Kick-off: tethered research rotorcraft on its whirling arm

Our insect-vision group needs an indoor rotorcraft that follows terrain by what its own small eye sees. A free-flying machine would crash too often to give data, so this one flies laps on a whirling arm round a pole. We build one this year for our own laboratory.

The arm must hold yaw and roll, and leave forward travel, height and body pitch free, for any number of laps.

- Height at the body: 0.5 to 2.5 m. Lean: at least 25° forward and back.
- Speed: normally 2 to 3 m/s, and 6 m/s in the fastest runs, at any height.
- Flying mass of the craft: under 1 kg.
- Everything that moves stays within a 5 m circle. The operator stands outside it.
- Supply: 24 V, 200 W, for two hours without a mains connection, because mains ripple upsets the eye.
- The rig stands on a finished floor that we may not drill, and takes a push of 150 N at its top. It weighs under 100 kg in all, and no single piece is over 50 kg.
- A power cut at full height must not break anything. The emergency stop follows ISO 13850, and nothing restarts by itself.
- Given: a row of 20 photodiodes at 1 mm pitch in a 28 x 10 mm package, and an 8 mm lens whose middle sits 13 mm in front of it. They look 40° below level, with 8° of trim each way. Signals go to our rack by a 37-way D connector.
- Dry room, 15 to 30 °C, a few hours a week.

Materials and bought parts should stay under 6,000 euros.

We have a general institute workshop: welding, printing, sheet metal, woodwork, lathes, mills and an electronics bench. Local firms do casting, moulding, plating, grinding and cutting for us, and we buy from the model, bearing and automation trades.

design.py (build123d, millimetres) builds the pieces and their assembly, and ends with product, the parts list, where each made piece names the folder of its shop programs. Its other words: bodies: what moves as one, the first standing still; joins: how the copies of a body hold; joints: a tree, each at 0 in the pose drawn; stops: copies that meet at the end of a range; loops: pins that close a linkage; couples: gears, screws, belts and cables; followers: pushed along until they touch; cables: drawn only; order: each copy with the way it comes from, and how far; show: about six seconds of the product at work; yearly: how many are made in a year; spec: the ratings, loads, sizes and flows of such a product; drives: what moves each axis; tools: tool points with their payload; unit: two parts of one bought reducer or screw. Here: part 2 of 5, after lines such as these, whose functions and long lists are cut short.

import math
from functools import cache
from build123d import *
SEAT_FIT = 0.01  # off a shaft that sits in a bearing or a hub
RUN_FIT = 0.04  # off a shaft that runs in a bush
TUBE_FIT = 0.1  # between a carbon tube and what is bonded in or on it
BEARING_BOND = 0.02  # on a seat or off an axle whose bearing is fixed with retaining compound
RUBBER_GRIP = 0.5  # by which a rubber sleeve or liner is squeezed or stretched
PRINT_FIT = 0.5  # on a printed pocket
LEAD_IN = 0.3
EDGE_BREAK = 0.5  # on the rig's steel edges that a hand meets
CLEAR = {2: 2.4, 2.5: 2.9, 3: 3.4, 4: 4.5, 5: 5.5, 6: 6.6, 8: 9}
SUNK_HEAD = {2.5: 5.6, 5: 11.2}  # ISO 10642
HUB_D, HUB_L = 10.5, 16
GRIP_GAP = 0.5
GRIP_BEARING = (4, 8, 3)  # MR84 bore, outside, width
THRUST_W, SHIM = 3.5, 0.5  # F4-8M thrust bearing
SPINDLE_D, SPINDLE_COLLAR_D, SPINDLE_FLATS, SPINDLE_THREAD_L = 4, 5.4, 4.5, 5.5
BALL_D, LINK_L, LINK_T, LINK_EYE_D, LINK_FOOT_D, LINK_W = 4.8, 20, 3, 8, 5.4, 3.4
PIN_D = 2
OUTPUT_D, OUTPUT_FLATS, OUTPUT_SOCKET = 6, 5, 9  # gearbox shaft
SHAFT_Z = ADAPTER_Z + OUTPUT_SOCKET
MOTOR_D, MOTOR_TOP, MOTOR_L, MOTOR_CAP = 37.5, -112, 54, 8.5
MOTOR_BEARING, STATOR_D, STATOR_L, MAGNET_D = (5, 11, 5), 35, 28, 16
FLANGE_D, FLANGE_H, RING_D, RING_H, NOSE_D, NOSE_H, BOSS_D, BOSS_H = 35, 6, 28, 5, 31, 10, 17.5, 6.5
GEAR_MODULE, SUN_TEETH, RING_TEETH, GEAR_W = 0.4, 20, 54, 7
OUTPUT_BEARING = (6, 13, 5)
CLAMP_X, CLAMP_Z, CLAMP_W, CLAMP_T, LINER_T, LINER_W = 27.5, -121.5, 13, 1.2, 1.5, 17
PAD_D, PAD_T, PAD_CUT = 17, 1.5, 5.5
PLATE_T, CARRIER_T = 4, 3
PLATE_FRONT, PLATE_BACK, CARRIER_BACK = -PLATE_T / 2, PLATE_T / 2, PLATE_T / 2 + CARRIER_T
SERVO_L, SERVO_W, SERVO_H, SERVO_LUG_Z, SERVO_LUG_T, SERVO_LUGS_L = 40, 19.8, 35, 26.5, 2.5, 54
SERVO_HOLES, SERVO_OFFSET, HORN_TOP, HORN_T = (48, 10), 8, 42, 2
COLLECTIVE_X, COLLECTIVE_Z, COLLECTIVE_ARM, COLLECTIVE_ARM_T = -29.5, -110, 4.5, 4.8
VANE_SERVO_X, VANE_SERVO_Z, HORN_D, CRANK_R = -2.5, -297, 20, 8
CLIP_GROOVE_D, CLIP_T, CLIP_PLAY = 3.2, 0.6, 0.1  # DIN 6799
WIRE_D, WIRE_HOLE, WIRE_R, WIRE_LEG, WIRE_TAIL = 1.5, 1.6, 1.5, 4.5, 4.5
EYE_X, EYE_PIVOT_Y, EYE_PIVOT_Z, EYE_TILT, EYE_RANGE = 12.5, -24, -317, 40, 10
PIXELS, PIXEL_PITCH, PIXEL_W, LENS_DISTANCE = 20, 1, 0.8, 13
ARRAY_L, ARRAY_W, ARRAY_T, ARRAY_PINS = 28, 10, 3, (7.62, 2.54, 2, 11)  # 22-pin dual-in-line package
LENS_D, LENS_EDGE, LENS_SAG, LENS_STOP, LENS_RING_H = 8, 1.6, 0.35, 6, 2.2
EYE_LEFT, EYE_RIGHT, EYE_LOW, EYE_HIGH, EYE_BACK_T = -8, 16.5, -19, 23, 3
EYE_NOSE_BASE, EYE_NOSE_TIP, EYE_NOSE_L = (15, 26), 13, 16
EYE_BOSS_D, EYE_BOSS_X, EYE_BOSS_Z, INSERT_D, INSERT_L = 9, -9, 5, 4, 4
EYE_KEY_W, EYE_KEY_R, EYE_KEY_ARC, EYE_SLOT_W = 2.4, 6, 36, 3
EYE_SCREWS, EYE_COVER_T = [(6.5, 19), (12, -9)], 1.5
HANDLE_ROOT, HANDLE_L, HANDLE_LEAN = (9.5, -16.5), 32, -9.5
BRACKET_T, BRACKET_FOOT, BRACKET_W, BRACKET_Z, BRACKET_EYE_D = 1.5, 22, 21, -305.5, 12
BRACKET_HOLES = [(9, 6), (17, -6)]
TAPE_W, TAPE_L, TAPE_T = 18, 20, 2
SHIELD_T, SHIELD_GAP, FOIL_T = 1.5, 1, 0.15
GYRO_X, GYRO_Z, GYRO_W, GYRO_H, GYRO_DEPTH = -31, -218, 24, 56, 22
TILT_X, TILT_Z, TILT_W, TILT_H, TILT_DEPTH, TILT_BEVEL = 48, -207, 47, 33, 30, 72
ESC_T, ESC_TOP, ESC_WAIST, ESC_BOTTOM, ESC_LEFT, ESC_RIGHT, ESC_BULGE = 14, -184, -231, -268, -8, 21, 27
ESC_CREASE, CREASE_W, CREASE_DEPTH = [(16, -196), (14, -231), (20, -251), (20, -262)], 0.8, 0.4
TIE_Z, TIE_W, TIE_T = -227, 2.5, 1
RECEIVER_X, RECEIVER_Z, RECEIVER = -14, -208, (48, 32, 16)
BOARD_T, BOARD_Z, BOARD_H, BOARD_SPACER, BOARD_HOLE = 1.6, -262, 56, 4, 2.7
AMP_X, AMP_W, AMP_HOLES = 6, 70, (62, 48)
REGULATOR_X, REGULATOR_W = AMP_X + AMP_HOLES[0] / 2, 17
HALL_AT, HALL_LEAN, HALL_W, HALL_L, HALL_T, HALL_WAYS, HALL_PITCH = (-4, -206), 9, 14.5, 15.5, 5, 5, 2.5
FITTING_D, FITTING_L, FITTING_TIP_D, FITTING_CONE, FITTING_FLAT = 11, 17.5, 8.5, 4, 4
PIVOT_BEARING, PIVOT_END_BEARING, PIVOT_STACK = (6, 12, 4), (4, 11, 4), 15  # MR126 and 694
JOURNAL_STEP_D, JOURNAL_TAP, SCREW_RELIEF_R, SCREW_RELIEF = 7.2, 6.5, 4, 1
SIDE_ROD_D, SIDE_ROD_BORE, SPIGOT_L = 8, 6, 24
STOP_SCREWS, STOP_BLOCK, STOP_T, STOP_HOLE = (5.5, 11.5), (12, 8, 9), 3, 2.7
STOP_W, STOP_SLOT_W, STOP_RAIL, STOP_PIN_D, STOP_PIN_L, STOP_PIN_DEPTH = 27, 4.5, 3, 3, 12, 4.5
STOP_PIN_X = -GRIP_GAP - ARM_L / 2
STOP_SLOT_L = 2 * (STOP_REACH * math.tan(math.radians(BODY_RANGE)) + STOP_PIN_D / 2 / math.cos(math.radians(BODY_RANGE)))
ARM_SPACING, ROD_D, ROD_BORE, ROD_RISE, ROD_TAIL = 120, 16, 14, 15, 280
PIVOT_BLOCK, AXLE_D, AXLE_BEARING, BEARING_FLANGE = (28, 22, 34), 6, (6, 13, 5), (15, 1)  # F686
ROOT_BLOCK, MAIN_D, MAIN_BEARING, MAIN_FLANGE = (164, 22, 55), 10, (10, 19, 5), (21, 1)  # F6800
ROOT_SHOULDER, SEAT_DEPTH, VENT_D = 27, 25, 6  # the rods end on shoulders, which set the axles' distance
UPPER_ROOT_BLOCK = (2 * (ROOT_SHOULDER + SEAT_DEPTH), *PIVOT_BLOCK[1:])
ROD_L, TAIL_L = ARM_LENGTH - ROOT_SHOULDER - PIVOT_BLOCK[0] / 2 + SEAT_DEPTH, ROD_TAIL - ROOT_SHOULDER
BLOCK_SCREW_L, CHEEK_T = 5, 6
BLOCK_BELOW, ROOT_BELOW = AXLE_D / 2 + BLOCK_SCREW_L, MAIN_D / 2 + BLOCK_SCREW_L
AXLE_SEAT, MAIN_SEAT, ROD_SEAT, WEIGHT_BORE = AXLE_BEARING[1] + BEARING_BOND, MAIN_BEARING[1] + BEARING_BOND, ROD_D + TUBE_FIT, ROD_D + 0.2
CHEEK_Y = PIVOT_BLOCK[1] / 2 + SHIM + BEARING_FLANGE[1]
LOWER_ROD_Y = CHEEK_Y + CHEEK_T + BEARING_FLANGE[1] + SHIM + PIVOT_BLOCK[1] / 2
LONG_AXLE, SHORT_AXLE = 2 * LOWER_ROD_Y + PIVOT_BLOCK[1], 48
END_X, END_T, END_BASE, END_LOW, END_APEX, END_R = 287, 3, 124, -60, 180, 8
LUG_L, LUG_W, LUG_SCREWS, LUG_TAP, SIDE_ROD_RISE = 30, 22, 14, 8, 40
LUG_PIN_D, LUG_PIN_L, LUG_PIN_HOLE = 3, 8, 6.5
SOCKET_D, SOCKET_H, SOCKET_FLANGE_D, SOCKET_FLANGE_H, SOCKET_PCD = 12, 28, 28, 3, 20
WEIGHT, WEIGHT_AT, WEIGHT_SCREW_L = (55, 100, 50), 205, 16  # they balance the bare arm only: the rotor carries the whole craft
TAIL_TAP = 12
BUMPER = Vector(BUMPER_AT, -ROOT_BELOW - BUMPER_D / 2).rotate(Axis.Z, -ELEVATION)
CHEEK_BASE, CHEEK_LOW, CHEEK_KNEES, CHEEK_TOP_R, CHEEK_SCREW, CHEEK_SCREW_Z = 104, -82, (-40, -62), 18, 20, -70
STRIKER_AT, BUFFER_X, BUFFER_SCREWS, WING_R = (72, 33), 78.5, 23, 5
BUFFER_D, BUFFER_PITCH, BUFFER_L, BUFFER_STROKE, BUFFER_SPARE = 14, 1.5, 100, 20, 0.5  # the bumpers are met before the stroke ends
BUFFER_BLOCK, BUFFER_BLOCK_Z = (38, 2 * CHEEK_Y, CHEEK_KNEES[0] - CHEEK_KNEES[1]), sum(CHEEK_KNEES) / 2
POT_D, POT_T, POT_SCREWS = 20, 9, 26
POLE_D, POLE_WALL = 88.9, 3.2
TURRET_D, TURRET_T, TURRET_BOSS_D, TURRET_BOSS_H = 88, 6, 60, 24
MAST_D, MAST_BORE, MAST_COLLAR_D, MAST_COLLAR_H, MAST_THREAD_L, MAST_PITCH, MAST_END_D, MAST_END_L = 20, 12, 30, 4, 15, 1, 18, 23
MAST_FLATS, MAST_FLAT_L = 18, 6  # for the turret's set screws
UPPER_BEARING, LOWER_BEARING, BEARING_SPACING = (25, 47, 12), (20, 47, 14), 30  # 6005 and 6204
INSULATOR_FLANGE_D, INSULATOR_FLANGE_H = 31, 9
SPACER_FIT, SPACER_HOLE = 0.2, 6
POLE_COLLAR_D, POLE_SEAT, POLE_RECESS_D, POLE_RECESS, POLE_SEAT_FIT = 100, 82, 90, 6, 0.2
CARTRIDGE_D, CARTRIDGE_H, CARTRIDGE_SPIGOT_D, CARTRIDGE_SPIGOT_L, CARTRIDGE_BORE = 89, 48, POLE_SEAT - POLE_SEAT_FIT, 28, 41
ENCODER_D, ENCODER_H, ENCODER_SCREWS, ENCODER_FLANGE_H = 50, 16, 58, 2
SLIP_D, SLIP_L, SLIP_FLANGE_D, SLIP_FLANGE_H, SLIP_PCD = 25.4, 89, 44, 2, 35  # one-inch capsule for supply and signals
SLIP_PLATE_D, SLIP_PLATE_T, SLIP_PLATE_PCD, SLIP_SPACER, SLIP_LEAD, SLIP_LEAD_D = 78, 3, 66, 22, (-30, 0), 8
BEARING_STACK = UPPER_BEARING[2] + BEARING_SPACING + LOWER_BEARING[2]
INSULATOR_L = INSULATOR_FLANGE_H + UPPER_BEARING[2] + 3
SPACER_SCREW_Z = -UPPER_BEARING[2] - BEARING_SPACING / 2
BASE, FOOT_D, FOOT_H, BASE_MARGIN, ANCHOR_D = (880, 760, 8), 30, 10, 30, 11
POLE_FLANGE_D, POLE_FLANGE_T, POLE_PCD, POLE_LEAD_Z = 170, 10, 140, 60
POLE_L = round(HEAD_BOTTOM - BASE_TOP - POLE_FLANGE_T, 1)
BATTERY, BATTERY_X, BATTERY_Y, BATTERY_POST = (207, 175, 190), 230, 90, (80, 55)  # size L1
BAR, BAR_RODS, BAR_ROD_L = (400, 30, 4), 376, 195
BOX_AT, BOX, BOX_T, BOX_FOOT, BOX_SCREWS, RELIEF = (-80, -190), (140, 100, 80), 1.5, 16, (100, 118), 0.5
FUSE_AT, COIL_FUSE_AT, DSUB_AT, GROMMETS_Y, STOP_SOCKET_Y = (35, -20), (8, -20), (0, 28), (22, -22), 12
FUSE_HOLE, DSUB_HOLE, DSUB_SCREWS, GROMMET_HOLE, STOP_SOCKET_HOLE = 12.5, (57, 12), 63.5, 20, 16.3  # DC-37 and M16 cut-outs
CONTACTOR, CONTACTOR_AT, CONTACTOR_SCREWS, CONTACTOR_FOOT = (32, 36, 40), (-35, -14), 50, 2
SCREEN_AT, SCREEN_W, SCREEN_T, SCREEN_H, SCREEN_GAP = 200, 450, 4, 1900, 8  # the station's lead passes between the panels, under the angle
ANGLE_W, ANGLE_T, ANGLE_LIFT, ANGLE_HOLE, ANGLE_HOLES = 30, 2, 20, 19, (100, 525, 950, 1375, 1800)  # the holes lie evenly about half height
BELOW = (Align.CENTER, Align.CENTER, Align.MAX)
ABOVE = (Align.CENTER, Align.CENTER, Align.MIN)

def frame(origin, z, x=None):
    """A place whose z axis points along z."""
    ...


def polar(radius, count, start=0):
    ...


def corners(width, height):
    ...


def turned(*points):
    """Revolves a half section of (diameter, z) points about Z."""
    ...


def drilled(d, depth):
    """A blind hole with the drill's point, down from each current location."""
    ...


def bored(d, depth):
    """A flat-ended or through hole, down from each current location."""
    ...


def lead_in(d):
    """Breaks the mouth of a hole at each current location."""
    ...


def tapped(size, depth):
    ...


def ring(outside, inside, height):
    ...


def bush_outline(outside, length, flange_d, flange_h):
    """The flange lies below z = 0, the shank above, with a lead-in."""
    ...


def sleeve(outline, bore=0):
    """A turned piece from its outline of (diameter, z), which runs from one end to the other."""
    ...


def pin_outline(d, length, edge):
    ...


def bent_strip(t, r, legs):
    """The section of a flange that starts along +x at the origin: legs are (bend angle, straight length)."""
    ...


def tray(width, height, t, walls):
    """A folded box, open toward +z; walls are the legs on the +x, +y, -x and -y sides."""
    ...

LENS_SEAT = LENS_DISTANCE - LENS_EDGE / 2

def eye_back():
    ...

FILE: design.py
@cache
def make_eye_housing():
    down = Vector(0, -1, 0).rotate(Axis.X, -EYE_TILT)
    with BuildPart() as part:
        extrude(eye_back(), EYE_BACK_T, both=True)
        with BuildSketch(Plane.XY.offset(EYE_BACK_T)):
            RectangleRounded(*EYE_NOSE_BASE, 2)
        with BuildSketch(Plane.XY.offset(EYE_NOSE_L)):
            RectangleRounded(EYE_NOSE_TIP, EYE_NOSE_TIP, 5)
        loft()
        with Locations(frame((EYE_BOSS_X, 0, EYE_BOSS_Z), (1, 0, 0))):
            Cylinder(EYE_BOSS_D / 2, -EYE_BOSS_X, align=ABOVE)
        with BuildSketch(Plane((EYE_BOSS_X - BRACKET_T, 0, EYE_BOSS_Z), (0, 0, -1), (1, 0, 0))):  # the key that runs in the bracket's slot
            with BuildLine(mode=Mode.PRIVATE):
                key = CenterArc((0, 0), EYE_KEY_R, -EYE_KEY_ARC / 2, EYE_KEY_ARC)
            SlotArc(key, EYE_KEY_W)
        extrude(amount=EYE_LEFT - EYE_BOSS_X + BRACKET_T)
        with BuildSketch(Plane(HANDLE_ROOT, (1, 0, 0), down)):  # the handle by which the tilt is set
            RectangleRounded(12, 4.5, 2)
        with BuildSketch(Plane(Vector(HANDLE_ROOT) + down * HANDLE_L + Vector(HANDLE_LEAN, 0), (1, 0, 0), down)):
            RectangleRounded(6, 4, 1.8)
        loft()
        with BuildSketch():  # the dark chamber
            RectangleRounded(LENS_STOP - 1, PIXELS * PIXEL_PITCH + 2, 1)
        with BuildSketch(Plane.XY.offset(LENS_SEAT - 1)):
            RectangleRounded(LENS_STOP - 1, LENS_STOP + 1, 1)
        loft(mode=Mode.SUBTRACT)
        Box(ARRAY_W + PRINT_FIT, ARRAY_L + PRINT_FIT, ARRAY_T, align=BELOW, mode=Mode.SUBTRACT)
        with Locations((0, 0, EYE_NOSE_L)):
            bored(LENS_D + PRINT_FIT, EYE_NOSE_L - LENS_SEAT)
            bored(LENS_STOP, EYE_NOSE_L - LENS_SEAT + 2)
        with Locations(frame((EYE_BOSS_X, 0, EYE_BOSS_Z), (-1, 0, 0))):
            bored(INSERT_D, INSERT_L + 1)
    return part.part


@cache
def make_eye_cover():
    with BuildPart() as part:
        extrude(eye_back(), EYE_COVER_T)
        Box(ARRAY_W - 1.2, ARRAY_L - 1.2, EYE_COVER_T, align=ABOVE, mode=Mode.SUBTRACT)
    return part.part


LENS_RING = (LENS_D + PRINT_FIT / 2, LENS_STOP, LENS_RING_H)


@cache
def make_lens_ring():
    return ring(*LENS_RING)


BRACKET_PIVOT = (PLATE_BACK - EYE_PIVOT_Y - 2 * BRACKET_T, EYE_PIVOT_Z - BRACKET_Z)


def bracket_web():
    """The upright leg, from the end of its bend (x = 0) to the tilt screw."""
    reach, drop = BRACKET_PIVOT
    with BuildSketch() as web:
        with BuildLine():
            eye = CenterArc(BRACKET_PIVOT, BRACKET_EYE_D / 2, -105, 150)
            Polyline(eye @ 1, (6, BRACKET_W / 2), (0, BRACKET_W / 2), (0, -BRACKET_W / 2), (6, -BRACKET_W / 2), eye @ 0)
        make_face()
        with Locations((reach, drop)):
            Circle(3.2 / 2, mode=Mode.SUBTRACT)
        swing = EYE_RANGE + EYE_KEY_ARC / 2 - math.degrees((EYE_SLOT_W - EYE_KEY_W) / 2 / EYE_KEY_R)
        with BuildLine(mode=Mode.PRIVATE):
            slot = CenterArc(BRACKET_PIVOT, EYE_KEY_R, 180 - EYE_TILT - swing, 2 * swing)
        SlotArc(slot, EYE_SLOT_W, mode=Mode.SUBTRACT)
    return web.sketch


@cache
def make_eye_bracket():
    """The foot runs along +x from the bend."""
    with BuildPart() as part:
        Box(BRACKET_FOOT, BRACKET_W, BRACKET_T, align=(Align.MIN, Align.CENTER, Align.MIN))
        extrude(Rot(0, 0, 180) * Location(Plane.XZ) * bent_strip(BRACKET_T, BRACKET_T, [(90, 0)]), BRACKET_W / 2, both=True)
        extrude(frame((-BRACKET_T, 0, 2 * BRACKET_T), (-1, 0, 0), (0, 0, 1)) * bracket_web(), BRACKET_T)
        with Locations(*BRACKET_HOLES):
            Hole(CLEAR[2.5] / 2)
    return part.part


# ================================================================ shields and boards
GYRO_SHIELD, TILT_SHIELD = (GYRO_W, GYRO_H, GYRO_DEPTH, 90), (TILT_W, TILT_H, TILT_DEPTH, TILT_BEVEL)


def hood(width, height, depth, bevel, inset):
    """A shield's solid outline, set in by so much; its rim lies toward +z, and its +y wall flares."""
    rim, slope = depth - SHIELD_GAP, math.radians(bevel)
    flared = [(height / 2 - inset / math.sin(slope) + z / math.tan(slope), z) for z in (inset, rim)]
    with BuildPart() as part:
        with BuildSketch(Plane.YZ):
            Polygon(*flared, (inset - height / 2, rim), (inset - height / 2, inset), align=None)
        extrude(amount=width / 2 - inset, both=True)
        if inset < SHIELD_T:
            fillet(part.edges().filter_by(lambda e: e.center().Z < rim - 1), SHIELD_T - inset)
    return part.part


def shield(size):
    """The shell that carries the foil."""
    with BuildPart() as part:
        add(hood(*size, 0))
        add(hood(*size, SHIELD_T), mode=Mode.SUBTRACT)
    return part.part


def foil(size, top_lap, end_lap=0):
    """Tape wrapped round a shield; it lies double over the top (-y) and the +x end. Drawn without crumples"""
    width, height, depth, _ = size
    with BuildPart() as part:
        add(hood(*size, -2 * FOIL_T))
        with Locations((width / 2 + 2 * FOIL_T - end_lap, top_lap - height / 2)):
            Box(2 * width, 2 * height, 2 * depth, align=(Align.MAX, Align.MIN, Align.CENTER), mode=Mode.SUBTRACT)
        add(hood(*size, -FOIL_T))
        add(hood(*size, 0), mode=Mode.SUBTRACT)
    return part.part


@cache
def make_gyro_shield():
    return shield(GYRO_SHIELD)


@cache
def make_inclinometer_shield():
    return shield(TILT_SHIELD)


def bare_board(width, holes):
    with BuildPart() as part:
        Box(width, BOARD_H, BOARD_T, align=ABOVE)
        with Locations(*holes):
            Hole(BOARD_HOLE / 2)
    return part.part


REGULATOR_HOLES = [(0, s * AMP_HOLES[1] / 2) for s in (1, -1)]


@cache
def make_amplifier_board():
    return bare_board(AMP_W, corners(*AMP_HOLES))


@cache
def make_regulator_board():
    return bare_board(REGULATOR_W, REGULATOR_HOLES)


# ================================================================ body pivot
SPIGOT_D, SPIGOT_END = SIDE_ROD_BORE - TUBE_FIT, FITTING_L + SPIGOT_L
FITTING = [(SPIGOT_D - 1, SPIGOT_END), (SPIGOT_D, SPIGOT_END - 0.5), (SPIGOT_D, FITTING_L), (FITTING_TIP_D, FITTING_L), (FITTING_D, FITTING_L - FITTING_CONE), (FITTING_D, LEAD_IN), (FITTING_D - 2 * LEAD_IN, 0)]
JOURNAL_D, JOURNAL_END_D = PIVOT_BEARING[0] - BEARING_BOND, PIVOT_END_BEARING[0] - SEAT_FIT
JOURNAL_SHOULDER, JOURNAL_END = PIVOT_END_BEARING[2] - GRIP_GAP - PIVOT_STACK, 0.1 - GRIP_GAP - PIVOT_STACK
JOURNAL = [(JOURNAL_STEP_D, 0), (JOURNAL_STEP_D, -GRIP_GAP), (JOURNAL_D, -GRIP_GAP), (JOURNAL_D, JOURNAL_SHOULDER + LEAD_IN), (JOURNAL_D - LEAD_IN, JOURNAL_SHOULDER),
           (JOURNAL_END_D, JOURNAL_SHOULDER), (JOURNAL_END_D, JOURNAL_END + LEAD_IN), (JOURNAL_END_D - LEAD_IN, JOURNAL_END)]
STOP_MIDDLE, STOP_TAP = sum(STOP_SCREWS) / 2, 6
FITTING_FLAT_FROM = STOP_MIDDLE - STOP_BLOCK[0] / 2 - 0.5


@cache
def make_pivot_fitting():
    """One piece from the journal, below z = 0, to the spigot in the side rod; the flat for the stop faces +x."""
    with BuildPart() as part:
        add(sleeve(FITTING + JOURNAL))
        with Locations(frame((0, 0, JOURNAL_END), (0, 0, -1))):
            tapped(2.5, JOURNAL_TAP)
        with Locations((FITTING_FLAT + 1, 0, FITTING_FLAT_FROM)):
            Box(2, FITTING_D, FITTING_L, align=ABOVE, mode=Mode.SUBTRACT)
        with Locations(*[frame((FITTING_FLAT, 0, z), (1, 0, 0)) for z in STOP_SCREWS]):
            tapped(2.5, STOP_TAP)
    return part.part


@cache
def make_stop_block():
    with BuildPart() as part:
        Box(*STOP_BLOCK, align=ABOVE)
        with Locations(*[(x - STOP_MIDDLE, 0) for x in STOP_SCREWS]):
            Hole(STOP_HOLE / 2)
    return part.part


@cache
def make_stop_plate():
    """x = 0 lies under the fitting's end; the ends of the slot stop the fork's pin."""
    side = [*[(STOP_PIN_X + s * (STOP_SLOT_W / 2 + STOP_RAIL), STOP_W / 2) for s in (-1, 1)], (STOP_SCREWS[1] + 4, 4.5)]
    with BuildPart() as part:
        with BuildSketch() as outline:
            Polygon(*side, *[(x, -y) for x, y in side[::-1]], align=None)
            fillet(outline.vertices(), 2)
            with Locations((STOP_PIN_X, 0)):
                RectangleRounded(STOP_SLOT_W, STOP_SLOT_L, 1, mode=Mode.SUBTRACT)
        extrude(amount=STOP_T)
        with Locations(*[frame((x, 0, 0), (0, 0, -1)) for x in STOP_SCREWS]):
            CounterSinkHole(STOP_HOLE / 2, SUNK_HEAD[2.5] / 2, counter_sink_angle=90)
    return part.part


# ================================================================ arm
SOCKET = [(SOCKET_D - 1, SOCKET_H), (SOCKET_D, SOCKET_H - 0.5), (SOCKET_D, SOCKET_FLANGE_H), (SOCKET_FLANGE_D, SOCKET_FLANGE_H), (SOCKET_FLANGE_D, 0)]
SOCKET_BORE = SIDE_ROD_D + TUBE_FIT


@cache
def make_rod_socket():
    with BuildPart() as part:
        add(sleeve(SOCKET, SOCKET_BORE))
        with Locations((0, 0, SOCKET_H)):
            lead_in(SOCKET_BORE)
        with Locations(*polar(SOCKET_PCD / 2, 3, 90)):
            Hole(CLEAR[3] / 2)
    return part.part


LUG_AT = [(s * (CHEEK_Y + CHEEK_T / 2), z - SIDE_ROD_RISE) for z in (0, ARM_SPACING) for s in (-1, 1)]
LUG_HOLES = [(y, z + s * LUG_SCREWS / 2) for y, z in LUG_AT for s in (-1, 1)]


@cache
def make_end_plate():
    """The black triangle; the side rod stands at its origin."""
    with BuildPart() as part:
        with BuildSketch() as outline:
            Polygon((-END_BASE / 2, END_LOW), (END_BASE / 2, END_LOW), (0, END_APEX), align=None)
            fillet(outline.vertices(), END_R)
        extrude(amount=END_T)
        with Locations(*LUG_HOLES, *polar(SOCKET_PCD / 2, 3, 90)):
            Hole(CLEAR[3] / 2)
        with Locations(*LUG_AT):
            Hole(LUG_PIN_D / 2)
    return part.part


@cache
def make_lug():
    """Bearing at the origin, foot toward -x; a dowel in line with the bearing locates it."""
    with BuildPart() as part:
        with BuildSketch():
            Circle(LUG_W / 2)
            Rectangle(LUG_L, LUG_W, align=(Align.MAX, Align.CENTER))
        extrude(amount=CHEEK_T)
        Hole(AXLE_SEAT / 2)
        with Locations((0, 0, CHEEK_T), Rot(180, 0, 0)):
            lead_in(AXLE_SEAT)
        with Locations(*[frame((-LUG_L, s * LUG_SCREWS / 2, CHEEK_T / 2), (-1, 0, 0)) for s in (1, -1)]):
            tapped(3, LUG_TAP)
        with Locations(frame((-LUG_L, 0, CHEEK_T / 2), (-1, 0, 0))):
            drilled(LUG_PIN_D, LUG_PIN_HOLE)
    return part.part


def rod_block(size, axle, below, depth, sides):
    """Axle along y at the origin, flat-ended rod seats along x above it; the set screw from below fixes it with the bearings' play taken up."""
    with BuildPart() as part:
        with Locations((0, 0, -below)):
            Box(*size, align=ABOVE)
        with Locations(*[frame((s * size[0] / 2, 0, ROD_RISE), (s, 0, 0)) for s in sides]):
            bored(ROD_SEAT, depth)
            lead_in(ROD_SEAT)
        with Locations(*[frame((0, s * size[1] / 2, 0), (0, s, 0)) for s in (1, -1)]):
            bored(axle, size[1] / 2)
            lead_in(axle)
        bored(4, below)
    return part.part


@cache
def make_pivot_block():
    """At a rod's tip; the vent lets the air out as it is bonded on."""
    with BuildPart() as part:
        add(rod_block(PIVOT_BLOCK, AXLE_D, BLOCK_BELOW, SEAT_DEPTH, [1]))
        with Locations(frame((0, 0, ROD_RISE), (1, 0, 0))):
            bored(VENT_D, PIVOT_BLOCK[0])
    return part.part


@cache
def make_upper_root_block():
    return rod_block(UPPER_ROOT_BLOCK, AXLE_D, BLOCK_BELOW, SEAT_DEPTH, [1, -1])


ROOT_TOP, ROOT_SEAT_DEPTH = ROOT_BLOCK[2] - ROOT_BELOW, ROOT_BLOCK[0] / 2 - ROOT_SHOULDER
STRIKERS = [(s * STRIKER_AT[0], STRIKER_AT[1]) for s in (-1, 1)]


@cache
def make_root_block():
    """Its underside meets the bumpers. Two cross bars clock the pair of blocks and strike the shock absorbers."""
    with BuildPart() as part:
        add(rod_block(ROOT_BLOCK, MAIN_D, ROOT_BELOW, ROOT_SEAT_DEPTH, [1, -1]))
        with Locations(*[frame((x, s * ROOT_BLOCK[1] / 2, z), (0, s, 0)) for x, z in STRIKERS for s in (1, -1)]):
            bored(MAIN_D, ROOT_BLOCK[1] / 2)
            lead_in(MAIN_D)
        with Locations(*[(x, 0, ROOT_TOP) for x, _ in STRIKERS]):
            bored(4, ROOT_TOP - STRIKER_AT[1])
    return part.part


TAIL_BAR = pin_outline(ROD_D, TAIL_L, 0.5)


@cache
def make_tail_bar():
    """Carries a weight; the washer on its outer end, z = 0, keeps that from sliding off."""
    with BuildPart() as part:
        add(sleeve(TAIL_BAR))
        with Locations(Rot(180, 0, 0)):
            tapped(6, TAIL_TAP)
    return part.part


def axle_outline(length, d=AXLE_D):
    return pin_outline(d - BEARING_BOND, length, 0.5)


@cache
def make_main_axle():
    """One carries the lower rods, two carry the bumpers and line up the cheeks, and two strike the shock absorbers."""
    return sleeve(axle_outline(LONG_AXLE, MAIN_D))


@cache
def make_long_axle():
    return sleeve(axle_outline(LONG_AXLE))


@cache
def make_short_axle():
    return sleeve(axle_outline(SHORT_AXLE))


def weight(rods):
    """A steel block that slides on the tail bars (along x) and is locked from above."""
    with BuildPart() as part:
        Box(*WEIGHT)
        with Locations(*[frame((-WEIGHT[0] / 2, y, 0), (-1, 0, 0)) for y in rods]):
            bored(WEIGHT_BORE, WEIGHT[0])
            lead_in(WEIGHT_BORE)
        with Locations(*[(0, y, WEIGHT[2] / 2) for y in rods]):
            bored(8, WEIGHT[2] / 2)
    return part.part


@cache
def make_upper_weight():
    return weight([0])


@cache
def make_lower_weight():
    return weight([-LOWER_ROD_Y, LOWER_ROD_Y])


# ================================================================ pole head
CHEEK_SEATS = [(0, MAIN_SEAT), (ARM_SPACING, AXLE_SEAT)]
WING_HOLES = [(s * BUFFER_X + x, BUFFER_BLOCK_Z) for s in (-1, 1) for x in (-BUFFER_SCREWS / 2, BUFFER_SCREWS / 2)]


@cache
def make_cheek():
    """One side of the pointed head; the lower axle is at the origin. Its wings hold the shock absorbers, on sunk screws that the root blocks pass over."""
    with BuildPart() as part:
        with BuildSketch() as outline:
            with BuildLine():
                top = CenterArc((0, ARM_SPACING), CHEEK_TOP_R, 12, 156)
                wing = [(BUFFER_X + BUFFER_BLOCK[0] / 2, z) for z in CHEEK_KNEES]
                side = [(CHEEK_BASE / 2, CHEEK_KNEES[0]), *wing, (CHEEK_BASE / 2, CHEEK_KNEES[1]), (TURRET_BOSS_D / 2 + 6, CHEEK_LOW)]
                Polyline(top @ 0, *side, *[(-x, z) for x, z in side[::-1]], top @ 1)
            make_face()
            fillet(outline.vertices().filter_by(lambda v: abs(abs(v.X) - CHEEK_BASE / 2) < 0.01), WING_R)
        extrude(amount=CHEEK_T)
        for z, seat in CHEEK_SEATS:
            with Locations((0, z)):
                Hole(seat / 2)
                with Locations((0, 0, CHEEK_T), Rot(180, 0, 0)):
                    lead_in(seat)
        with Locations(*[(s * BUMPER.X, BUMPER.Y) for s in (1, -1)]):
            Hole(MAIN_D / 2)
        with Locations(*[(s * CHEEK_SCREW, CHEEK_SCREW_Z) for s in (1, -1)]):
            Hole(CLEAR[5] / 2)
        with Locations(*[(s * POT_SCREWS / 2, ARM_SPACING) for s in (1, -1)]):
            Hole(1.5)  # M3
        with Locations(*[(x, z, CHEEK_T) for x, z in WING_HOLES]):
            CounterSinkHole(CLEAR[5] / 2, SUNK_HEAD[5] / 2, counter_sink_angle=90)
    return part.part


@cache
def make_buffer_block():
    """Between the cheeks' wings; M14 x 1.5 along z for a shock absorber."""
    with BuildPart() as part:
        Box(*BUFFER_BLOCK)
        Hole(BUFFER_D / 2)
        with Locations(*[frame((s * BUFFER_SCREWS / 2, CHEEK_Y, 0), (0, 1, 0)) for s in (1, -1)]):
            bored(5, 2 * CHEEK_Y)
    return part.part


TURRET_H = TURRET_T + TURRET_BOSS_H
TURRET_SCREW_Z = TURRET_T + CHEEK_SCREW_Z - CHEEK_LOW
TURRET_SET_Z = TURRET_H - 5


@cache
def make_turret_hub():
    with BuildPart() as part:
        with Locations((0, 0, TURRET_T)):
            Cylinder(TURRET_BOSS_D / 2, TURRET_BOSS_H, align=ABOVE)
        Box(TURRET_D, 2 * CHEEK_Y, TURRET_H, align=ABOVE, mode=Mode.INTERSECT)
        Cylinder(TURRET_D / 2, TURRET_T, align=ABOVE)
        Hole(MAST_D / 2)
        with Locations(Rot(180, 0, 0)):
            lead_in(MAST_D)
        with Locations(*[frame((s * CHEEK_SCREW, CHEEK_Y, TURRET_SCREW_Z), (0, 1, 0)) for s in (1, -1)]):
            bored(5, 2 * CHEEK_Y)
        with Locations(frame((TURRET_BOSS_D / 2, 0, TURRET_SET_Z), (1, 0, 0))):
            bored(5, TURRET_BOSS_D)
    return part.part


MAST_THREAD_Z = -INSULATOR_FLANGE_H - BEARING_STACK - MAST_THREAD_L
MAST_TOP, MAST_END = MAST_COLLAR_H + TURRET_H, MAST_THREAD_Z - MAST_END_L
MAST_SEAT, MAST_TAIL, MAST_FLAT_AT = MAST_D - SEAT_FIT, MAST_END_D - RUN_FIT, MAST_COLLAR_H + TURRET_SET_Z
MAST_LOWER = [(MAST_TAIL - 1, MAST_END), (MAST_TAIL, MAST_END + 0.5), (MAST_TAIL, MAST_THREAD_Z), (MAST_SEAT, MAST_THREAD_Z + 1), (MAST_SEAT, 0), (MAST_COLLAR_D, 0)]
MAST_UPPER = [(MAST_SEAT - 1, MAST_TOP), (MAST_SEAT, MAST_TOP - 0.5), (MAST_SEAT, MAST_COLLAR_H), (MAST_COLLAR_D, MAST_COLLAR_H)]


@cache
def make_pole_spindle():
    """Hollow for the slip ring's leads; z = 0 is under its collar; M20 x 1 for the lock nut, whose wave spring keeps the bearings preloaded."""
    with BuildPart() as part:
        add(sleeve(MAST_LOWER + MAST_UPPER[::-1], MAST_BORE))
        with Locations((0, 0, MAST_FLAT_AT)), PolarLocations(MAST_FLATS / 2 + 1, 2):
            Box(2, MAST_D, MAST_FLAT_L, mode=Mode.SUBTRACT)
    return part.part


INSULATOR = bush_outline(UPPER_BEARING[0] - SEAT_FIT, INSULATOR_L - INSULATOR_FLANGE_H, INSULATOR_FLANGE_D, INSULATOR_FLANGE_H)


@cache
def make_insulator():
    """Seats the spindle in the upper bearing; its flange bears on the inner ring only."""
    return sleeve(INSULATOR, MAST_D)


BEARING_SPACER = (UPPER_BEARING[1] - SPACER_FIT, CARTRIDGE_BORE, BEARING_SPACING)


@cache
def make_bearing_spacer():
    """Between the outer rings. A screw through the cartridge stands in its cross hole, so that spindle and bearings can't lift out."""
    with BuildPart() as part:
        add(ring(*BEARING_SPACER))
        with Locations(frame((0, -BEARING_SPACER[0] / 2, BEARING_SPACING / 2), (0, -1, 0))):
            bored(SPACER_HOLE, BEARING_SPACER[0] / 2)
    return part.part


CARTRIDGE_L = CARTRIDGE_H + CARTRIDGE_SPIGOT_L

POLE_SCREWS = polar(1, 3, 30)
SLIP_POSTS = polar(SLIP_PLATE_PCD / 2, 3, 90)
ENCODER_HOLES = polar(ENCODER_SCREWS / 2, 2, 60)
CARTRIDGE_TAPS = {5: 14, 4: 11, 3: 9}  # depths for the pole, slip plate and encoder screws
CARTRIDGE_OUTSIDE = [(CARTRIDGE_D - 2, 0), (CARTRIDGE_D, -1), (CARTRIDGE_D, -CARTRIDGE_H), (CARTRIDGE_SPIGOT_D, -CARTRIDGE_H), (CARTRIDGE_SPIGOT_D, 1 - CARTRIDGE_L), (CARTRIDGE_SPIGOT_D - 2, -CARTRIDGE_L)]
CARTRIDGE_INSIDE = [(UPPER_BEARING[1] + 1, 0), (UPPER_BEARING[1], -0.5), (UPPER_BEARING[1], -BEARING_STACK), (CARTRIDGE_BORE, -BEARING_STACK), (CARTRIDGE_BORE, -CARTRIDGE_L)]


@cache
def make_cartridge():
    """Insulating bearing housing; z = 0 is its top."""
    with BuildPart() as part:
        turned(*CARTRIDGE_OUTSIDE, *CARTRIDGE_INSIDE[::-1])
        with Locations(frame((0, -CARTRIDGE_D / 2, SPACER_SCREW_Z), (0, -1, 0))):
            bored(5, CARTRIDGE_D / 2)  # M5
        with Locations(*[frame((x * CARTRIDGE_SPIGOT_D / 2, y * CARTRIDGE_SPIGOT_D / 2, CARTRIDGE_SPIGOT_L / 2 - CARTRIDGE_L), (x, y, 0)) for x, y in POLE_SCREWS]):
            tapped(5, CARTRIDGE_TAPS[5])
        with Locations(*[frame((x, y, -CARTRIDGE_L), (0, 0, -1)) for x, y in SLIP_POSTS]):
            tapped(4, CARTRIDGE_TAPS[4])
        with Locations(*[frame((x, y, -CARTRIDGE_L), (0, 0, -1)) for x, y in ENCODER_HOLES]):
            tapped(3, CARTRIDGE_TAPS[3])
    return part.part


@cache
def make_slip_ring_plate():
    with BuildPart() as part:
        Cylinder(SLIP_PLATE_D / 2, SLIP_PLATE_T, align=ABOVE)
        Hole((SLIP_D + 0.4) / 2)
        with Locations(*SLIP_POSTS):
            Hole(CLEAR[4] / 2)
        with Locations(*polar(SLIP_PCD / 2, 3)):
            Hole(1.5)  # M3
        with Locations(SLIP_LEAD):
            Hole(SLIP_LEAD_D / 2)
    return part.part


# ================================================================ pole and base
@cache
def make_pole():
    with BuildPart() as part:
        Cylinder(POLE_D / 2, POLE_L, align=ABOVE)
        Hole(POLE_D / 2 - POLE_WALL)
        with Locations(frame((0, -POLE_D / 2, POLE_LEAD_Z), (0, -1, 0))):
            bored(GROMMET_HOLE, 2 * POLE_WALL)
    return part.part


POLE_COLLAR_INSIDE = [(POLE_SEAT + 2, CARTRIDGE_SPIGOT_L), (POLE_SEAT, CARTRIDGE_SPIGOT_L - 1), (POLE_SEAT, 0), (POLE_RECESS_D, 0), (POLE_RECESS_D, -POLE_RECESS)]
POLE_COLLAR_OUTSIDE = [(d, z - POLE_RECESS) for d, z in pin_outline(POLE_COLLAR_D, POLE_RECESS + CARTRIDGE_SPIGOT_L, EDGE_BREAK)]


@cache
def make_pole_collar():
    """The bored seat of the pole head, welded over the raw tube's end, which lies at z = 0."""
    with BuildPart() as part:
        turned(*POLE_COLLAR_INSIDE, *POLE_COLLAR_OUTSIDE[::-1])
        with Locations(*[frame((x * POLE_COLLAR_D / 2, y * POLE_COLLAR_D / 2, CARTRIDGE_SPIGOT_L / 2), (x, y, 0)) for x, y in POLE_SCREWS]):
            bored(CLEAR[5], POLE_COLLAR_D - POLE_SEAT)
    return part.part


@cache
def make_pole_flange():
    with BuildPart() as part:
        Cylinder(POLE_FLANGE_D / 2, POLE_FLANGE_T, align=ABOVE)
        Hole(POLE_D / 2 - 15)
        with Locations(*polar(POLE_PCD / 2, 4, 45)):
            Hole(CLEAR[8] / 2)
    return part.part


BASE_THREADS = {8: polar(POLE_PCD / 2, 4, 45), 6: [(BATTERY_X, s * BAR_RODS / 2) for s in (-1, 1)],
                4: [(BOX_AT[0] + x, BOX_AT[1] + y) for x, y in corners(*BOX_SCREWS)]}
FEET = corners(BASE[0] - 2 * BASE_MARGIN, BASE[1] - 2 * BASE_MARGIN)
ANCHORS = corners(BASE[0] - 5 * BASE_MARGIN, BASE[1] - 2 * BASE_MARGIN)
BAR_HOLES = [(s * BAR_RODS / 2, 0) for s in (1, -1)]


@cache
def make_base():
    with BuildPart() as part:
        with BuildSketch():
            RectangleRounded(BASE[0], BASE[1], 10)
        extrude(amount=BASE[2])
        with Locations(*ANCHORS):
            Hole(ANCHOR_D / 2)
        chamfer(part.faces().filter_by(Plane.XY).edges(), EDGE_BREAK)
        for size, places in BASE_THREADS.items():
            with Locations(*places):
                Hole(size / 2)
    return part.part


@cache
def make_battery_bar():
    with BuildPart() as part:
        with BuildSketch():
            RectangleRounded(BAR[0], BAR[1], 4)
        extrude(amount=BAR[2])
        chamfer(part.faces().filter_by(Plane.XY).edges(), EDGE_BREAK)
        with Locations(*BAR_HOLES):
            Hole(CLEAR[6] / 2)
    return part.part


BOX_WALLS = [[(90, BOX[2] - 2 * BOX_T - 0.5)], [(90, BOX[2] - 4 * BOX_T), (-90, BOX_FOOT)]] * 2
GROMMET_Z = BOX[2] - 30
CONTACTOR_HOLES = [(CONTACTOR_AT[0], CONTACTOR_AT[1] + s * CONTACTOR_SCREWS / 2) for s in (-1, 1)]
PANEL_HOLES = [(FUSE_AT, FUSE_HOLE), (COIL_FUSE_AT, FUSE_HOLE), *[(spot, CLEAR[4]) for spot in CONTACTOR_HOLES], *[((DSUB_AT[0] + s * DSUB_SCREWS / 2, DSUB_AT[1]), 3.2) for s in (1, -1)]]


@cache
def make_switch_box():
    """It carries all the switchgear, and is wired as drawn, upside down: the panel lies at z = 0, so the panel's y runs the other way."""
    with BuildPart() as part:
        add(tray(BOX[0], BOX[1], BOX_T, BOX_WALLS))
        for (x, y), d in PANEL_HOLES:
            with Locations((x, -y, BOX_T)):
                bored(d, BOX_T)
        with Locations((DSUB_AT[0], -DSUB_AT[1])):
            Box(*DSUB_HOLE, BOX_T, align=ABOVE, mode=Mode.SUBTRACT)
        with Locations(*[frame((BOX[0] / 2, y, GROMMET_Z), (1, 0, 0)) for y in GROMMETS_Y]):
            bored(GROMMET_HOLE, BOX_T)
        with Locations(frame((-BOX[0] / 2, -STOP_SOCKET_Y, GROMMET_Z), (-1, 0, 0))):
            bored(STOP_SOCKET_HOLE, BOX_T)
        with Locations(*[(x, y, BOX[2]) for x, y in corners(*BOX_SCREWS)]):
            bored(CLEAR[4], BOX_T)
    return part.part


@cache
def make_screen_panel():
    """x runs along the floor from the screen's corner; y = 0 is the face toward the angle."""
    with BuildPart() as part:
        with Locations((SCREEN_GAP, 0)):
            Box(SCREEN_W, SCREEN_T, SCREEN_H, align=(Align.MIN, Align.MAX, Align.MIN))
        with Locations(*[frame((ANGLE_HOLE, 0, z), (0, 1, 0)) for z in ANGLE_HOLES]):
            bored(CLEAR[4], SCREEN_T)
    return part.part


@cache
def make_screen_angle():
    """Its legs run along +x and +y, and it ends above the floor."""
    with BuildPart() as part:
        for inset, mode in ((0, Mode.ADD), (ANGLE_T, Mode.SUBTRACT)):
            with Locations((inset, inset, ANGLE_LIFT)):
                Box(ANGLE_W, ANGLE_W, SCREEN_H - ANGLE_LIFT, align=(Align.MIN, Align.MIN, Align.MIN), mode=mode)
        with Locations(*[frame((ANGLE_HOLE, ANGLE_T, z), (0, 1, 0)) for z in ANGLE_HOLES], *[frame((ANGLE_T, ANGLE_HOLE, z), (1, 0, 0)) for z in ANGLE_HOLES]):
            bored(CLEAR[4], ANGLE_T)
    return part.part


# ================================================================ standard parts
CAP_HEAD = {2: 3.8, 2.5: 4.5, 3: 5.5, 4: 7, 5: 8.5, 6: 10, 8: 13}
KEY = {2: 1.5, 2.5: 2, 3: 2.5, 4: 3, 5: 4, 6: 5, 8: 6}
PAN_HEAD = {2: (4, 1.6), 2.2: (4.2, 1.8), 2.5: (5, 2.1), 3: (5.6, 2.4), 4: (8, 3.1)}
NUT = {2: (4, 1.6), 2.5: (5, 2), 3: (5.5, 2.4), 4: (7, 3.2), 6: (10, 5.2), BUFFER_D: (21, 7)}
LOCK_NUT_H = {2: 2.2, 2.5: 2.75, 3: 4, 4: 5, 6: 7}
WASHER = {2.5: (6, 2.7, 0.5), 3: (7, 3.2, 0.5), 4: (9, 4.3, 0.8), 8: (16, 8.4, 1.6)}
LARGE_WASHER = (18, 6.4, 1.6)  # ISO 7093 M6


def shank(d, length):
    tip = min(0.12 * d, 0.6)
    return [(d, tip - length), (d - 2 * tip, -length), (0, -length)]


def hex_socket(z, across, depth):
    with BuildSketch(Plane.XY.offset(z)) as socket:
        RegularPolygon(across / 2, 6, major_radius=False)
    extrude(socket.sketch, -depth, mode=Mode.SUBTRACT)


@cache
def cap_screw(d, length):
    with BuildPart() as part:
        turned((0, d), (0.9 * CAP_HEAD[d], d), (CAP_HEAD[d], 0.9 * d), (CAP_HEAD[d], 0), (d, 0), *shank(d, length))
        hex_socket(d, KEY[d], 0.55 * d)
    return part.part


@cache
def pan_screw(d, length, pointed=False):
    head, high = PAN_HEAD[d]
    with BuildPart() as part:
        turned((0, high), (0.6 * head, high), (head, 0.45 * high), (head, 0), (d, 0), *([(d, 0.8 * d - length), (0.4, -length), (0, -length)] if pointed else shank(d, length)))
        with Locations((0, 0, high)), PolarLocations(0, 2, angular_range=180):
            Box(0.5 * head, 0.12 * head, 0.5 * high, align=BELOW, mode=Mode.SUBTRACT)
    return part.part


@cache
def make_button_screw():
    """ISO 7380 M2.5 x 6."""
    with BuildPart() as part:
        turned((0, 1.4), (1.9, 1.4), (4.3, 0.56), (4.7, 0.2), (4.7, 0), (2.5, 0), *shank(2.5, 6))
        hex_socket(1.4, 1.5, 0.9)
    return part.part


@cache
def sunk_screw(d, length):
    with BuildPart() as part:
        turned((0, 0), (SUNK_HEAD[d], 0), (d, (d - SUNK_HEAD[d]) / 2), *shank(d, length))
        hex_socket(0, 0.6 * d, 0.44 * d)
    return part.part


@cache
def set_screw(d, length):
    with BuildPart() as part:
        turned((0, 0), (d, 0), *shank(d, length))
        hex_socket(0, d / 2, min(0.39 * length, d))
    return part.part


@cache
def threaded_rod(d, length):
    with BuildPart() as part:
        turned((0, 0), (d, 0), *shank(d, length))
    return part.part


@cache
def nut(d, locking=False):
    across, high = NUT[d]
    with BuildPart() as part:
        with BuildSketch():
            RegularPolygon(across / 2, 6, major_radius=False)
        extrude(amount=high)
        if locking:
            turned((0, high), (0.94 * across, high), (0.8 * across, LOCK_NUT_H[d]), (0, LOCK_NUT_H[d]))
        Hole(d / 2)
    return part.part


@cache
def washer(d):
    return ring(*WASHER[d])


@cache
def dowel(d, length):
    with BuildPart() as part:
        Cylinder(d / 2, length, align=ABOVE)
        chamfer(part.edges().filter_by(GeomType.CIRCLE), 0.2)
    return part.part


@cache
def make_insert():
    with BuildPart() as part:
        Cylinder(INSERT_D / 2, INSERT_L, align=BELOW)
        Hole(1.5)
    return part.part


@cache
def make_e_clip():
    with BuildPart() as part:
        add(ring(7, CLIP_GROOVE_D, CLIP_T))
        Box(4, 2.7, 2 * CLIP_T, align=(Align.MIN, Align.CENTER, Align.CENTER), mode=Mode.SUBTRACT)
    return part.part


RACE = 0.32  # share of a bearing's section that each ring takes


@cache
def inner_ring(size):
    d, outside, width = size
    return ring(d + RACE * (outside - d), d, width)


@cache
def outer_ring(size, flange=None):
    """With its balls and shields."""
    d, outside, width = size
    inside, shield = d + RACE * (outside - d) + 0.03, outside - RACE * (outside - d)
    rim = [(flange[0], 0), flange, (outside, flange[1])] if flange else [(outside, 0)]
    with BuildPart() as part:
        turned((inside, 0.3), (shield, 0.3), (shield, 0), *rim, (outside, width), (shield, width), (shield, width - 0.3), (inside, width - 0.3))
    return part.part


@cache
def make_thrust_race():
    """The race with the larger bore, toward the hub."""
    return ring(GRIP_BEARING[1] - 0.05, SPINDLE_D + 0.2, 1)


@cache
def make_thrust_cage():
    """Ball cage and the race that fits the spindle."""
    with BuildPart() as part:
        turned((SPINDLE_D + 0.3, 1), (7.4, 1), (7.4, THRUST_W - 1), (7.8, THRUST_W - 1), (7.8, THRUST_W), (SPINDLE_D, THRUST_W), (SPINDLE_D, THRUST_W - 1), (SPINDLE_D + 0.3, THRUST_W - 1))
    return part.part


BALL_SEAT = HUB_L / 2 + GRIP_GAP


@cache
def make_ball_stud():
    """The ball lies at the origin, the thread runs along +z into the pitch arm."""
    with BuildPart() as part:
        Sphere(BALL_D / 2)
        turned((0, 0), (2.4, 0), (2.4, 3.5), (4, 5), (4, BALL_SEAT), (2, BALL_SEAT), (2, BALL_SEAT + 5), (0, BALL_SEAT + 5))
    return part.part


@cache
def make_pitch_link():
    """Pin at the origin, ball socket along +x."""
    with BuildPart() as part:
        with BuildSketch() as outline:
            Circle(LINK_FOOT_D / 2)
            Rectangle(LINK_L, LINK_W, align=(Align.MIN, Align.CENTER))
            with Locations((LINK_L, 0)):
                Circle(LINK_EYE_D / 2)
            fillet(outline.vertices().filter_by(lambda v: abs(abs(v.Y) - LINK_W / 2) < 0.01), 2)
        extrude(amount=LINK_T)
        Hole((PIN_D + 0.05) / 2)
        with Locations((LINK_L, 0, LINK_T / 2)):
            Sphere((BALL_D + 0.06) / 2, mode=Mode.SUBTRACT)
    return part.part


# ================================================================ geared motor: z = 0 is the motor's front face
CAN_L = MOTOR_L - MOTOR_CAP
STATOR_Z = -(CAN_L + 6 + STATOR_L) / 2
GEAR_Z, NOSE_Z = 4.5, FLANGE_H + RING_H
NOSE_TOP = NOSE_Z + NOSE_H + BOSS_H
SUN_D, RING_BORE = GEAR_MODULE * SUN_TEETH, GEAR_MODULE * RING_TEETH
PLANETS = polar((SUN_D + RING_BORE) / 4, 3)
OUTPUT_BEARING_Z = (NOSE_TOP - 1 - 2 * OUTPUT_BEARING[2], NOSE_TOP - 0.5 - OUTPUT_BEARING[2])
MOTOR_BEARING_Z = (-6, -MOTOR_L + 1)


@cache
def make_motor_can():
    with BuildPart() as part:
        turned((8.5, 0), (MOTOR_D - 1, 0), (MOTOR_D, -0.5), (MOTOR_D, 0.4 - CAN_L), (MOTOR_D - 0.8, -CAN_L), (STATOR_D, -CAN_L), (STATOR_D, -6), (MOTOR_BEARING[1], -6), (MOTOR_BEARING[1], -1), (8.5, -1))
    return part.part


@cache
def make_motor_cap():
    with BuildPart() as part:
        turned((STATOR_D - 2, -CAN_L), (MOTOR_D - 0.8, -CAN_L), (MOTOR_D, -0.4 - CAN_L), (MOTOR_D, 0.8 - MOTOR_L), (MOTOR_D - 1.6, -MOTOR_L), (8.5, -MOTOR_L), (8.5, 1 - MOTOR_L),
               (MOTOR_BEARING[1], 1 - MOTOR_L), (MOTOR_BEARING[1], 6 - MOTOR_L), (STATOR_D - 2, 6 - MOTOR_L))
        with Locations(*[frame((x, y, -CAN_L - MOTOR_CAP / 2), (x, y, 0)) for x, y in polar(MOTOR_D / 2, 4, 40)]):
            bored(3, 1.2)  # the cap's screws
    return part.part


@cache
def make_motor_stator():
    with BuildPart() as part:
        add(ring(STATOR_D, MAGNET_D + 1, STATOR_L))
        with PolarLocations((STATOR_D + MAGNET_D) / 4 - 0.5, 12):
            Cylinder(2, STATOR_L, align=ABOVE, mode=Mode.SUBTRACT)
    return part.part


@cache
def make_motor_winding():
    with BuildPart() as part:
        with PolarLocations((STATOR_D + MAGNET_D) / 4 - 0.5, 12):
            Cylinder(1.9, STATOR_L, align=ABOVE)
        with Locations((0, 0, -4.5), (0, 0, STATOR_L)):
            add(ring(STATOR_D - 3, MAGNET_D + 3, 4.5))
    return part.part


@cache
def make_hall_board():
    with BuildPart() as part:
        add(ring(STATOR_D - 3, 12, 0.8))
        with PolarLocations(7.5, 3):
            Box(2.5, 3, 2.4, align=ABOVE)
    return part.part


@cache
def make_motor_rotor():
    with BuildPart() as part:
        top, low = MOTOR_BEARING_Z[0], MOTOR_BEARING_Z[1] + MOTOR_BEARING[2]
        turned((0, GEAR_Z + GEAR_W), (5, GEAR_Z + GEAR_W), (5, top), (6.8, top), (6.8, STATOR_Z + STATOR_L), (MAGNET_D, STATOR_Z + STATOR_L), (MAGNET_D, STATOR_Z),
               (6.8, STATOR_Z), (6.8, low), (5, low), (5, MOTOR_BEARING_Z[1]), (0, MOTOR_BEARING_Z[1]))
    return part.part


@cache
def make_gearbox_flange():
    with BuildPart() as part:
        turned((12, 0), (FLANGE_D + 1, 0), (FLANGE_D + 1, 2), (FLANGE_D, 2), (FLANGE_D, FLANGE_H - 2), (FLANGE_D - 3, FLANGE_H), (RING_D, FLANGE_H), (RING_D, 3), (12, 3))
    return part.part


@cache
def make_gearbox_nose():
    with BuildPart() as part:
        turned((RING_D, NOSE_Z), (NOSE_D - 1, NOSE_Z), (NOSE_D, NOSE_Z + 0.5), (NOSE_D, NOSE_Z + NOSE_H - 0.3), (NOSE_D - 0.6, NOSE_Z + NOSE_H), (BOSS_D, NOSE_Z + NOSE_H), (BOSS_D, NOSE_TOP - 0.3), (BOSS_D - 0.6, NOSE_TOP),
               (11, NOSE_TOP), (11, NOSE_TOP - 0.5), (OUTPUT_BEARING[1], NOSE_TOP - 0.5), (OUTPUT_BEARING[1], OUTPUT_BEARING_Z[0]), (RING_BORE, OUTPUT_BEARING_Z[0]), (RING_BORE, NOSE_Z + 3), (RING_D, NOSE_Z + 3))
    return part.part


@cache
def make_planet_carrier():
    face, top = GEAR_Z + GEAR_W + 0.3, SHAFT_Z - MOTOR_TOP - 0.5
    with BuildPart() as part:
        turned((0, face), (20, face), (20, face + 3.5), (8, face + 3.5), (8, OUTPUT_BEARING_Z[0]), (OUTPUT_D - SEAT_FIT, OUTPUT_BEARING_Z[0]), (OUTPUT_D - SEAT_FIT, top), (0, top))
        with Locations(*[(x, y, face) for x, y in PLANETS]):
            Cylinder(1.5, GEAR_W + 0.3, align=BELOW)
        with Locations((0, 0, top)), PolarLocations(OUTPUT_FLATS / 2 + 1, 2):
            Box(2, OUTPUT_D, 7, align=BELOW, mode=Mode.SUBTRACT)
    return part.part


LINER_R = MOTOR_D / 2 + LINER_T
EAR_Y = PLATE_BACK + PAD_T


@cache
def make_clamp_half():
    """A beaded band toward +y, with an ear on each side."""
    with BuildPart() as part:
        with Locations((0, 0, -CLAMP_W / 2)):
            add(ring(2 * (LINER_R + CLAMP_T), 2 * LINER_R, CLAMP_W))
        with BuildSketch(Plane.XZ):
            with Locations((LINER_R + CLAMP_T - 1, 0)):
                Ellipse(2, 3)
            split(bisect_by=Plane.YZ.offset(LINER_R + 0.2))
        revolve(axis=Axis.Z)
        split(bisect_by=Plane.XZ.offset(-EAR_Y - 4), keep=Keep.BOTTOM)
        with Locations((0, 0, -CLAMP_W / 2)):
            add(ring(2 * (LINER_R + CLAMP_T), 2 * LINER_R, CLAMP_W))
        split(bisect_by=Plane.XZ.offset(-EAR_Y), keep=Keep.BOTTOM)
        with BuildSketch(Plane.XZ.offset(-EAR_Y)):
            SlotCenterToCenter(2 * CLAMP_X, CLAMP_W)
            with GridLocations(2 * CLAMP_X, 0, 2, 1):
                Circle(CLEAR[4] / 2, mode=Mode.SUBTRACT)
        extrude(amount=-CLAMP_T)
        Cylinder(LINER_R, CLAMP_W, mode=Mode.SUBTRACT)
    return part.part


@cache
def make_clamp_liner():
    lip = 2 * LINER_R + 2
    with BuildPart() as part:
        side = [(MOTOR_D - RUBBER_GRIP, LINER_W / 2), (lip, LINER_W / 2), (lip, CLAMP_W / 2), (2 * LINER_R, CLAMP_W / 2)]
        turned(*side, *[(d, -z) for d, z in side[::-1]])
        split(bisect_by=Plane.XZ.offset(-EAR_Y), keep=Keep.BOTTOM)
    return part.part


# ================================================================ servos: output along z at the origin, the case runs along +x
@cache
def make_servo():
    with BuildPart() as part:
        with BuildSketch(Plane.XY.move(Pos(SERVO_OFFSET, 0))):
            RectangleRounded(SERVO_L, SERVO_W, 1.2)
        extrude(amount=SERVO_H)
        chamfer(part.edges().group_by(Axis.Z)[-1], 1)
        with BuildSketch(Plane.XY.move(Pos(SERVO_OFFSET, 0, SERVO_LUG_Z))):
            RectangleRounded(SERVO_LUGS_L, SERVO_W - 1.8, 1.5)
            with GridLocations(*SERVO_HOLES, 2, 2):
                Circle(1.25, mode=Mode.SUBTRACT)
        extrude(amount=SERVO_LUG_T)
        for seam in (4, SERVO_LUG_Z - 3):
            with BuildSketch(Plane.XY.move(Pos(SERVO_OFFSET, 0, seam))):
                Rectangle(SERVO_L + 2, SERVO_W + 2)
                RectangleRounded(SERVO_L - 0.5, SERVO_W - 0.5, 1, mode=Mode.SUBTRACT)
            extrude(amount=0.4, mode=Mode.SUBTRACT)
        with Locations((0, 0, SERVO_H)):
            Cylinder(6.5, 2, align=ABOVE)
        with Locations((0, 0, SERVO_H + 2)):
            bored(6.1, 10)
    return part.part


def servo_output(horn, thick):
    """Output shaft and horn."""
    with BuildPart() as part:
        turned((0, SERVO_H - 7.9), (6, SERVO_H - 7.9), (6, SERVO_H + 2.2), (9, SERVO_H + 2.2), (9, HORN_TOP), (0, HORN_TOP))
        extrude(Pos(0, 0, HORN_TOP) * horn, -thick)
    return part.part


@cache
def make_collective_horn():
    """The rod's eye passes over its sunk centre screw; the arm is tapped M2."""
    with BuildSketch() as horn:
        with Locations((0, COLLECTIVE_ARM / 2)):
            SlotCenterToCenter(COLLECTIVE_ARM, 6, rotation=90)
    with BuildPart() as part:
        add(servo_output(horn.sketch, COLLECTIVE_ARM_T))
        with Locations((0, 0, HORN_TOP)):
            bored(4.4, 0.5)
        with Locations((0, COLLECTIVE_ARM, HORN_TOP)):
            bored(2, COLLECTIVE_ARM_T)
    return part.part


@cache
def make_vane_horn():
    with BuildSketch() as horn:
        Circle(HORN_D / 2)
        with PolarLocations(CRANK_R, 4):
            Circle(WIRE_HOLE / 2, mode=Mode.SUBTRACT)
    with BuildPart() as part:
        add(servo_output(horn.sketch, HORN_T))
        turned((0, HORN_TOP), (4.2, HORN_TOP), (3, HORN_TOP + 1.3), (0, HORN_TOP + 1.3))  # its screw
    return part.part


# ================================================================ bought electronics and optics
def block(width, height, depth, edge):
    """A case with rounded edges, standing on z = 0."""
    with BuildPart() as part:
        Box(width, height, depth, align=ABOVE)
        fillet(part.edges(), edge)
    return part.part


@cache
def make_speed_controller():
    """In its shrink sleeve; drawn in the craft's x and z."""
    with BuildPart() as part:
        with BuildSketch() as outline:
            Polygon((ESC_LEFT, ESC_TOP), (ESC_LEFT, ESC_WAIST - 8), (ESC_LEFT + 3, ESC_BOTTOM), (ESC_BULGE, ESC_BOTTOM + 2), (ESC_BULGE, ESC_WAIST - 18), (ESC_RIGHT, ESC_WAIST), (ESC_RIGHT, ESC_TOP), align=None)
            fillet(outline.vertices(), 4.5)
        extrude(amount=ESC_T)
        fillet(part.edges().group_by(Axis.Z)[-1], 4)
        with BuildSketch(Plane.XY.offset(ESC_T)):  # the sleeve's crease
            for start, end in zip(ESC_CREASE, ESC_CREASE[1:]):
                SlotCenterPoint((Vector(start) + Vector(end)) / 2, end, CREASE_W)
        extrude(amount=-CREASE_DEPTH, mode=Mode.SUBTRACT)
    return part.part


TIE_BACK = CARRIER_T + TAPE_T


@cache
def make_controller_tie():
    """Round the controller and through the carrier; y = 0 is the controller's back."""
    with BuildPart() as part:
        with BuildSketch():
            for grow, mode in ((TIE_T, Mode.ADD), (0, Mode.SUBTRACT)):
                RectangleRounded(ESC_RIGHT - ESC_LEFT + 2 * grow, 2 * (ESC_T + grow), 4 + grow, mode=mode)
            split(bisect_by=Plane.XZ)
            Rectangle(ESC_RIGHT - ESC_LEFT + 2 * TIE_T, TIE_BACK + TIE_T, align=(Align.CENTER, Align.MIN))
            Rectangle(ESC_RIGHT - ESC_LEFT, TIE_BACK, align=(Align.CENTER, Align.MIN), mode=Mode.SUBTRACT)
        extrude(amount=TIE_W / 2, both=True)
    return part.part


@cache
def make_hall_plug():
    """Mating face at y = 0, body toward +y."""
    with BuildPart() as part:
        Box(HALL_W, HALL_L, HALL_T, align=(Align.CENTER, Align.MIN, Align.MIN))
        with Locations((0, 5, HALL_T)), GridLocations(HALL_PITCH, 0, HALL_WAYS, 1):
            Box(1, 6, 1.5, align=BELOW, mode=Mode.SUBTRACT)
    return part.part


@cache
def make_hall_header():
    with BuildPart() as part:
        Box(HALL_W - 1.5, 9, HALL_T - 0.5, align=(Align.CENTER, Align.MAX, Align.MIN))
    return part.part


SERVO_PLUG, PLUG_DEPTH, PLUG_GRIP = (2.6, 8, 14), 7, 0.05
RECEIVER_SLOTS = [RECEIVER[0] / 2 - 6 - 3.6 * k for k in range(4)]
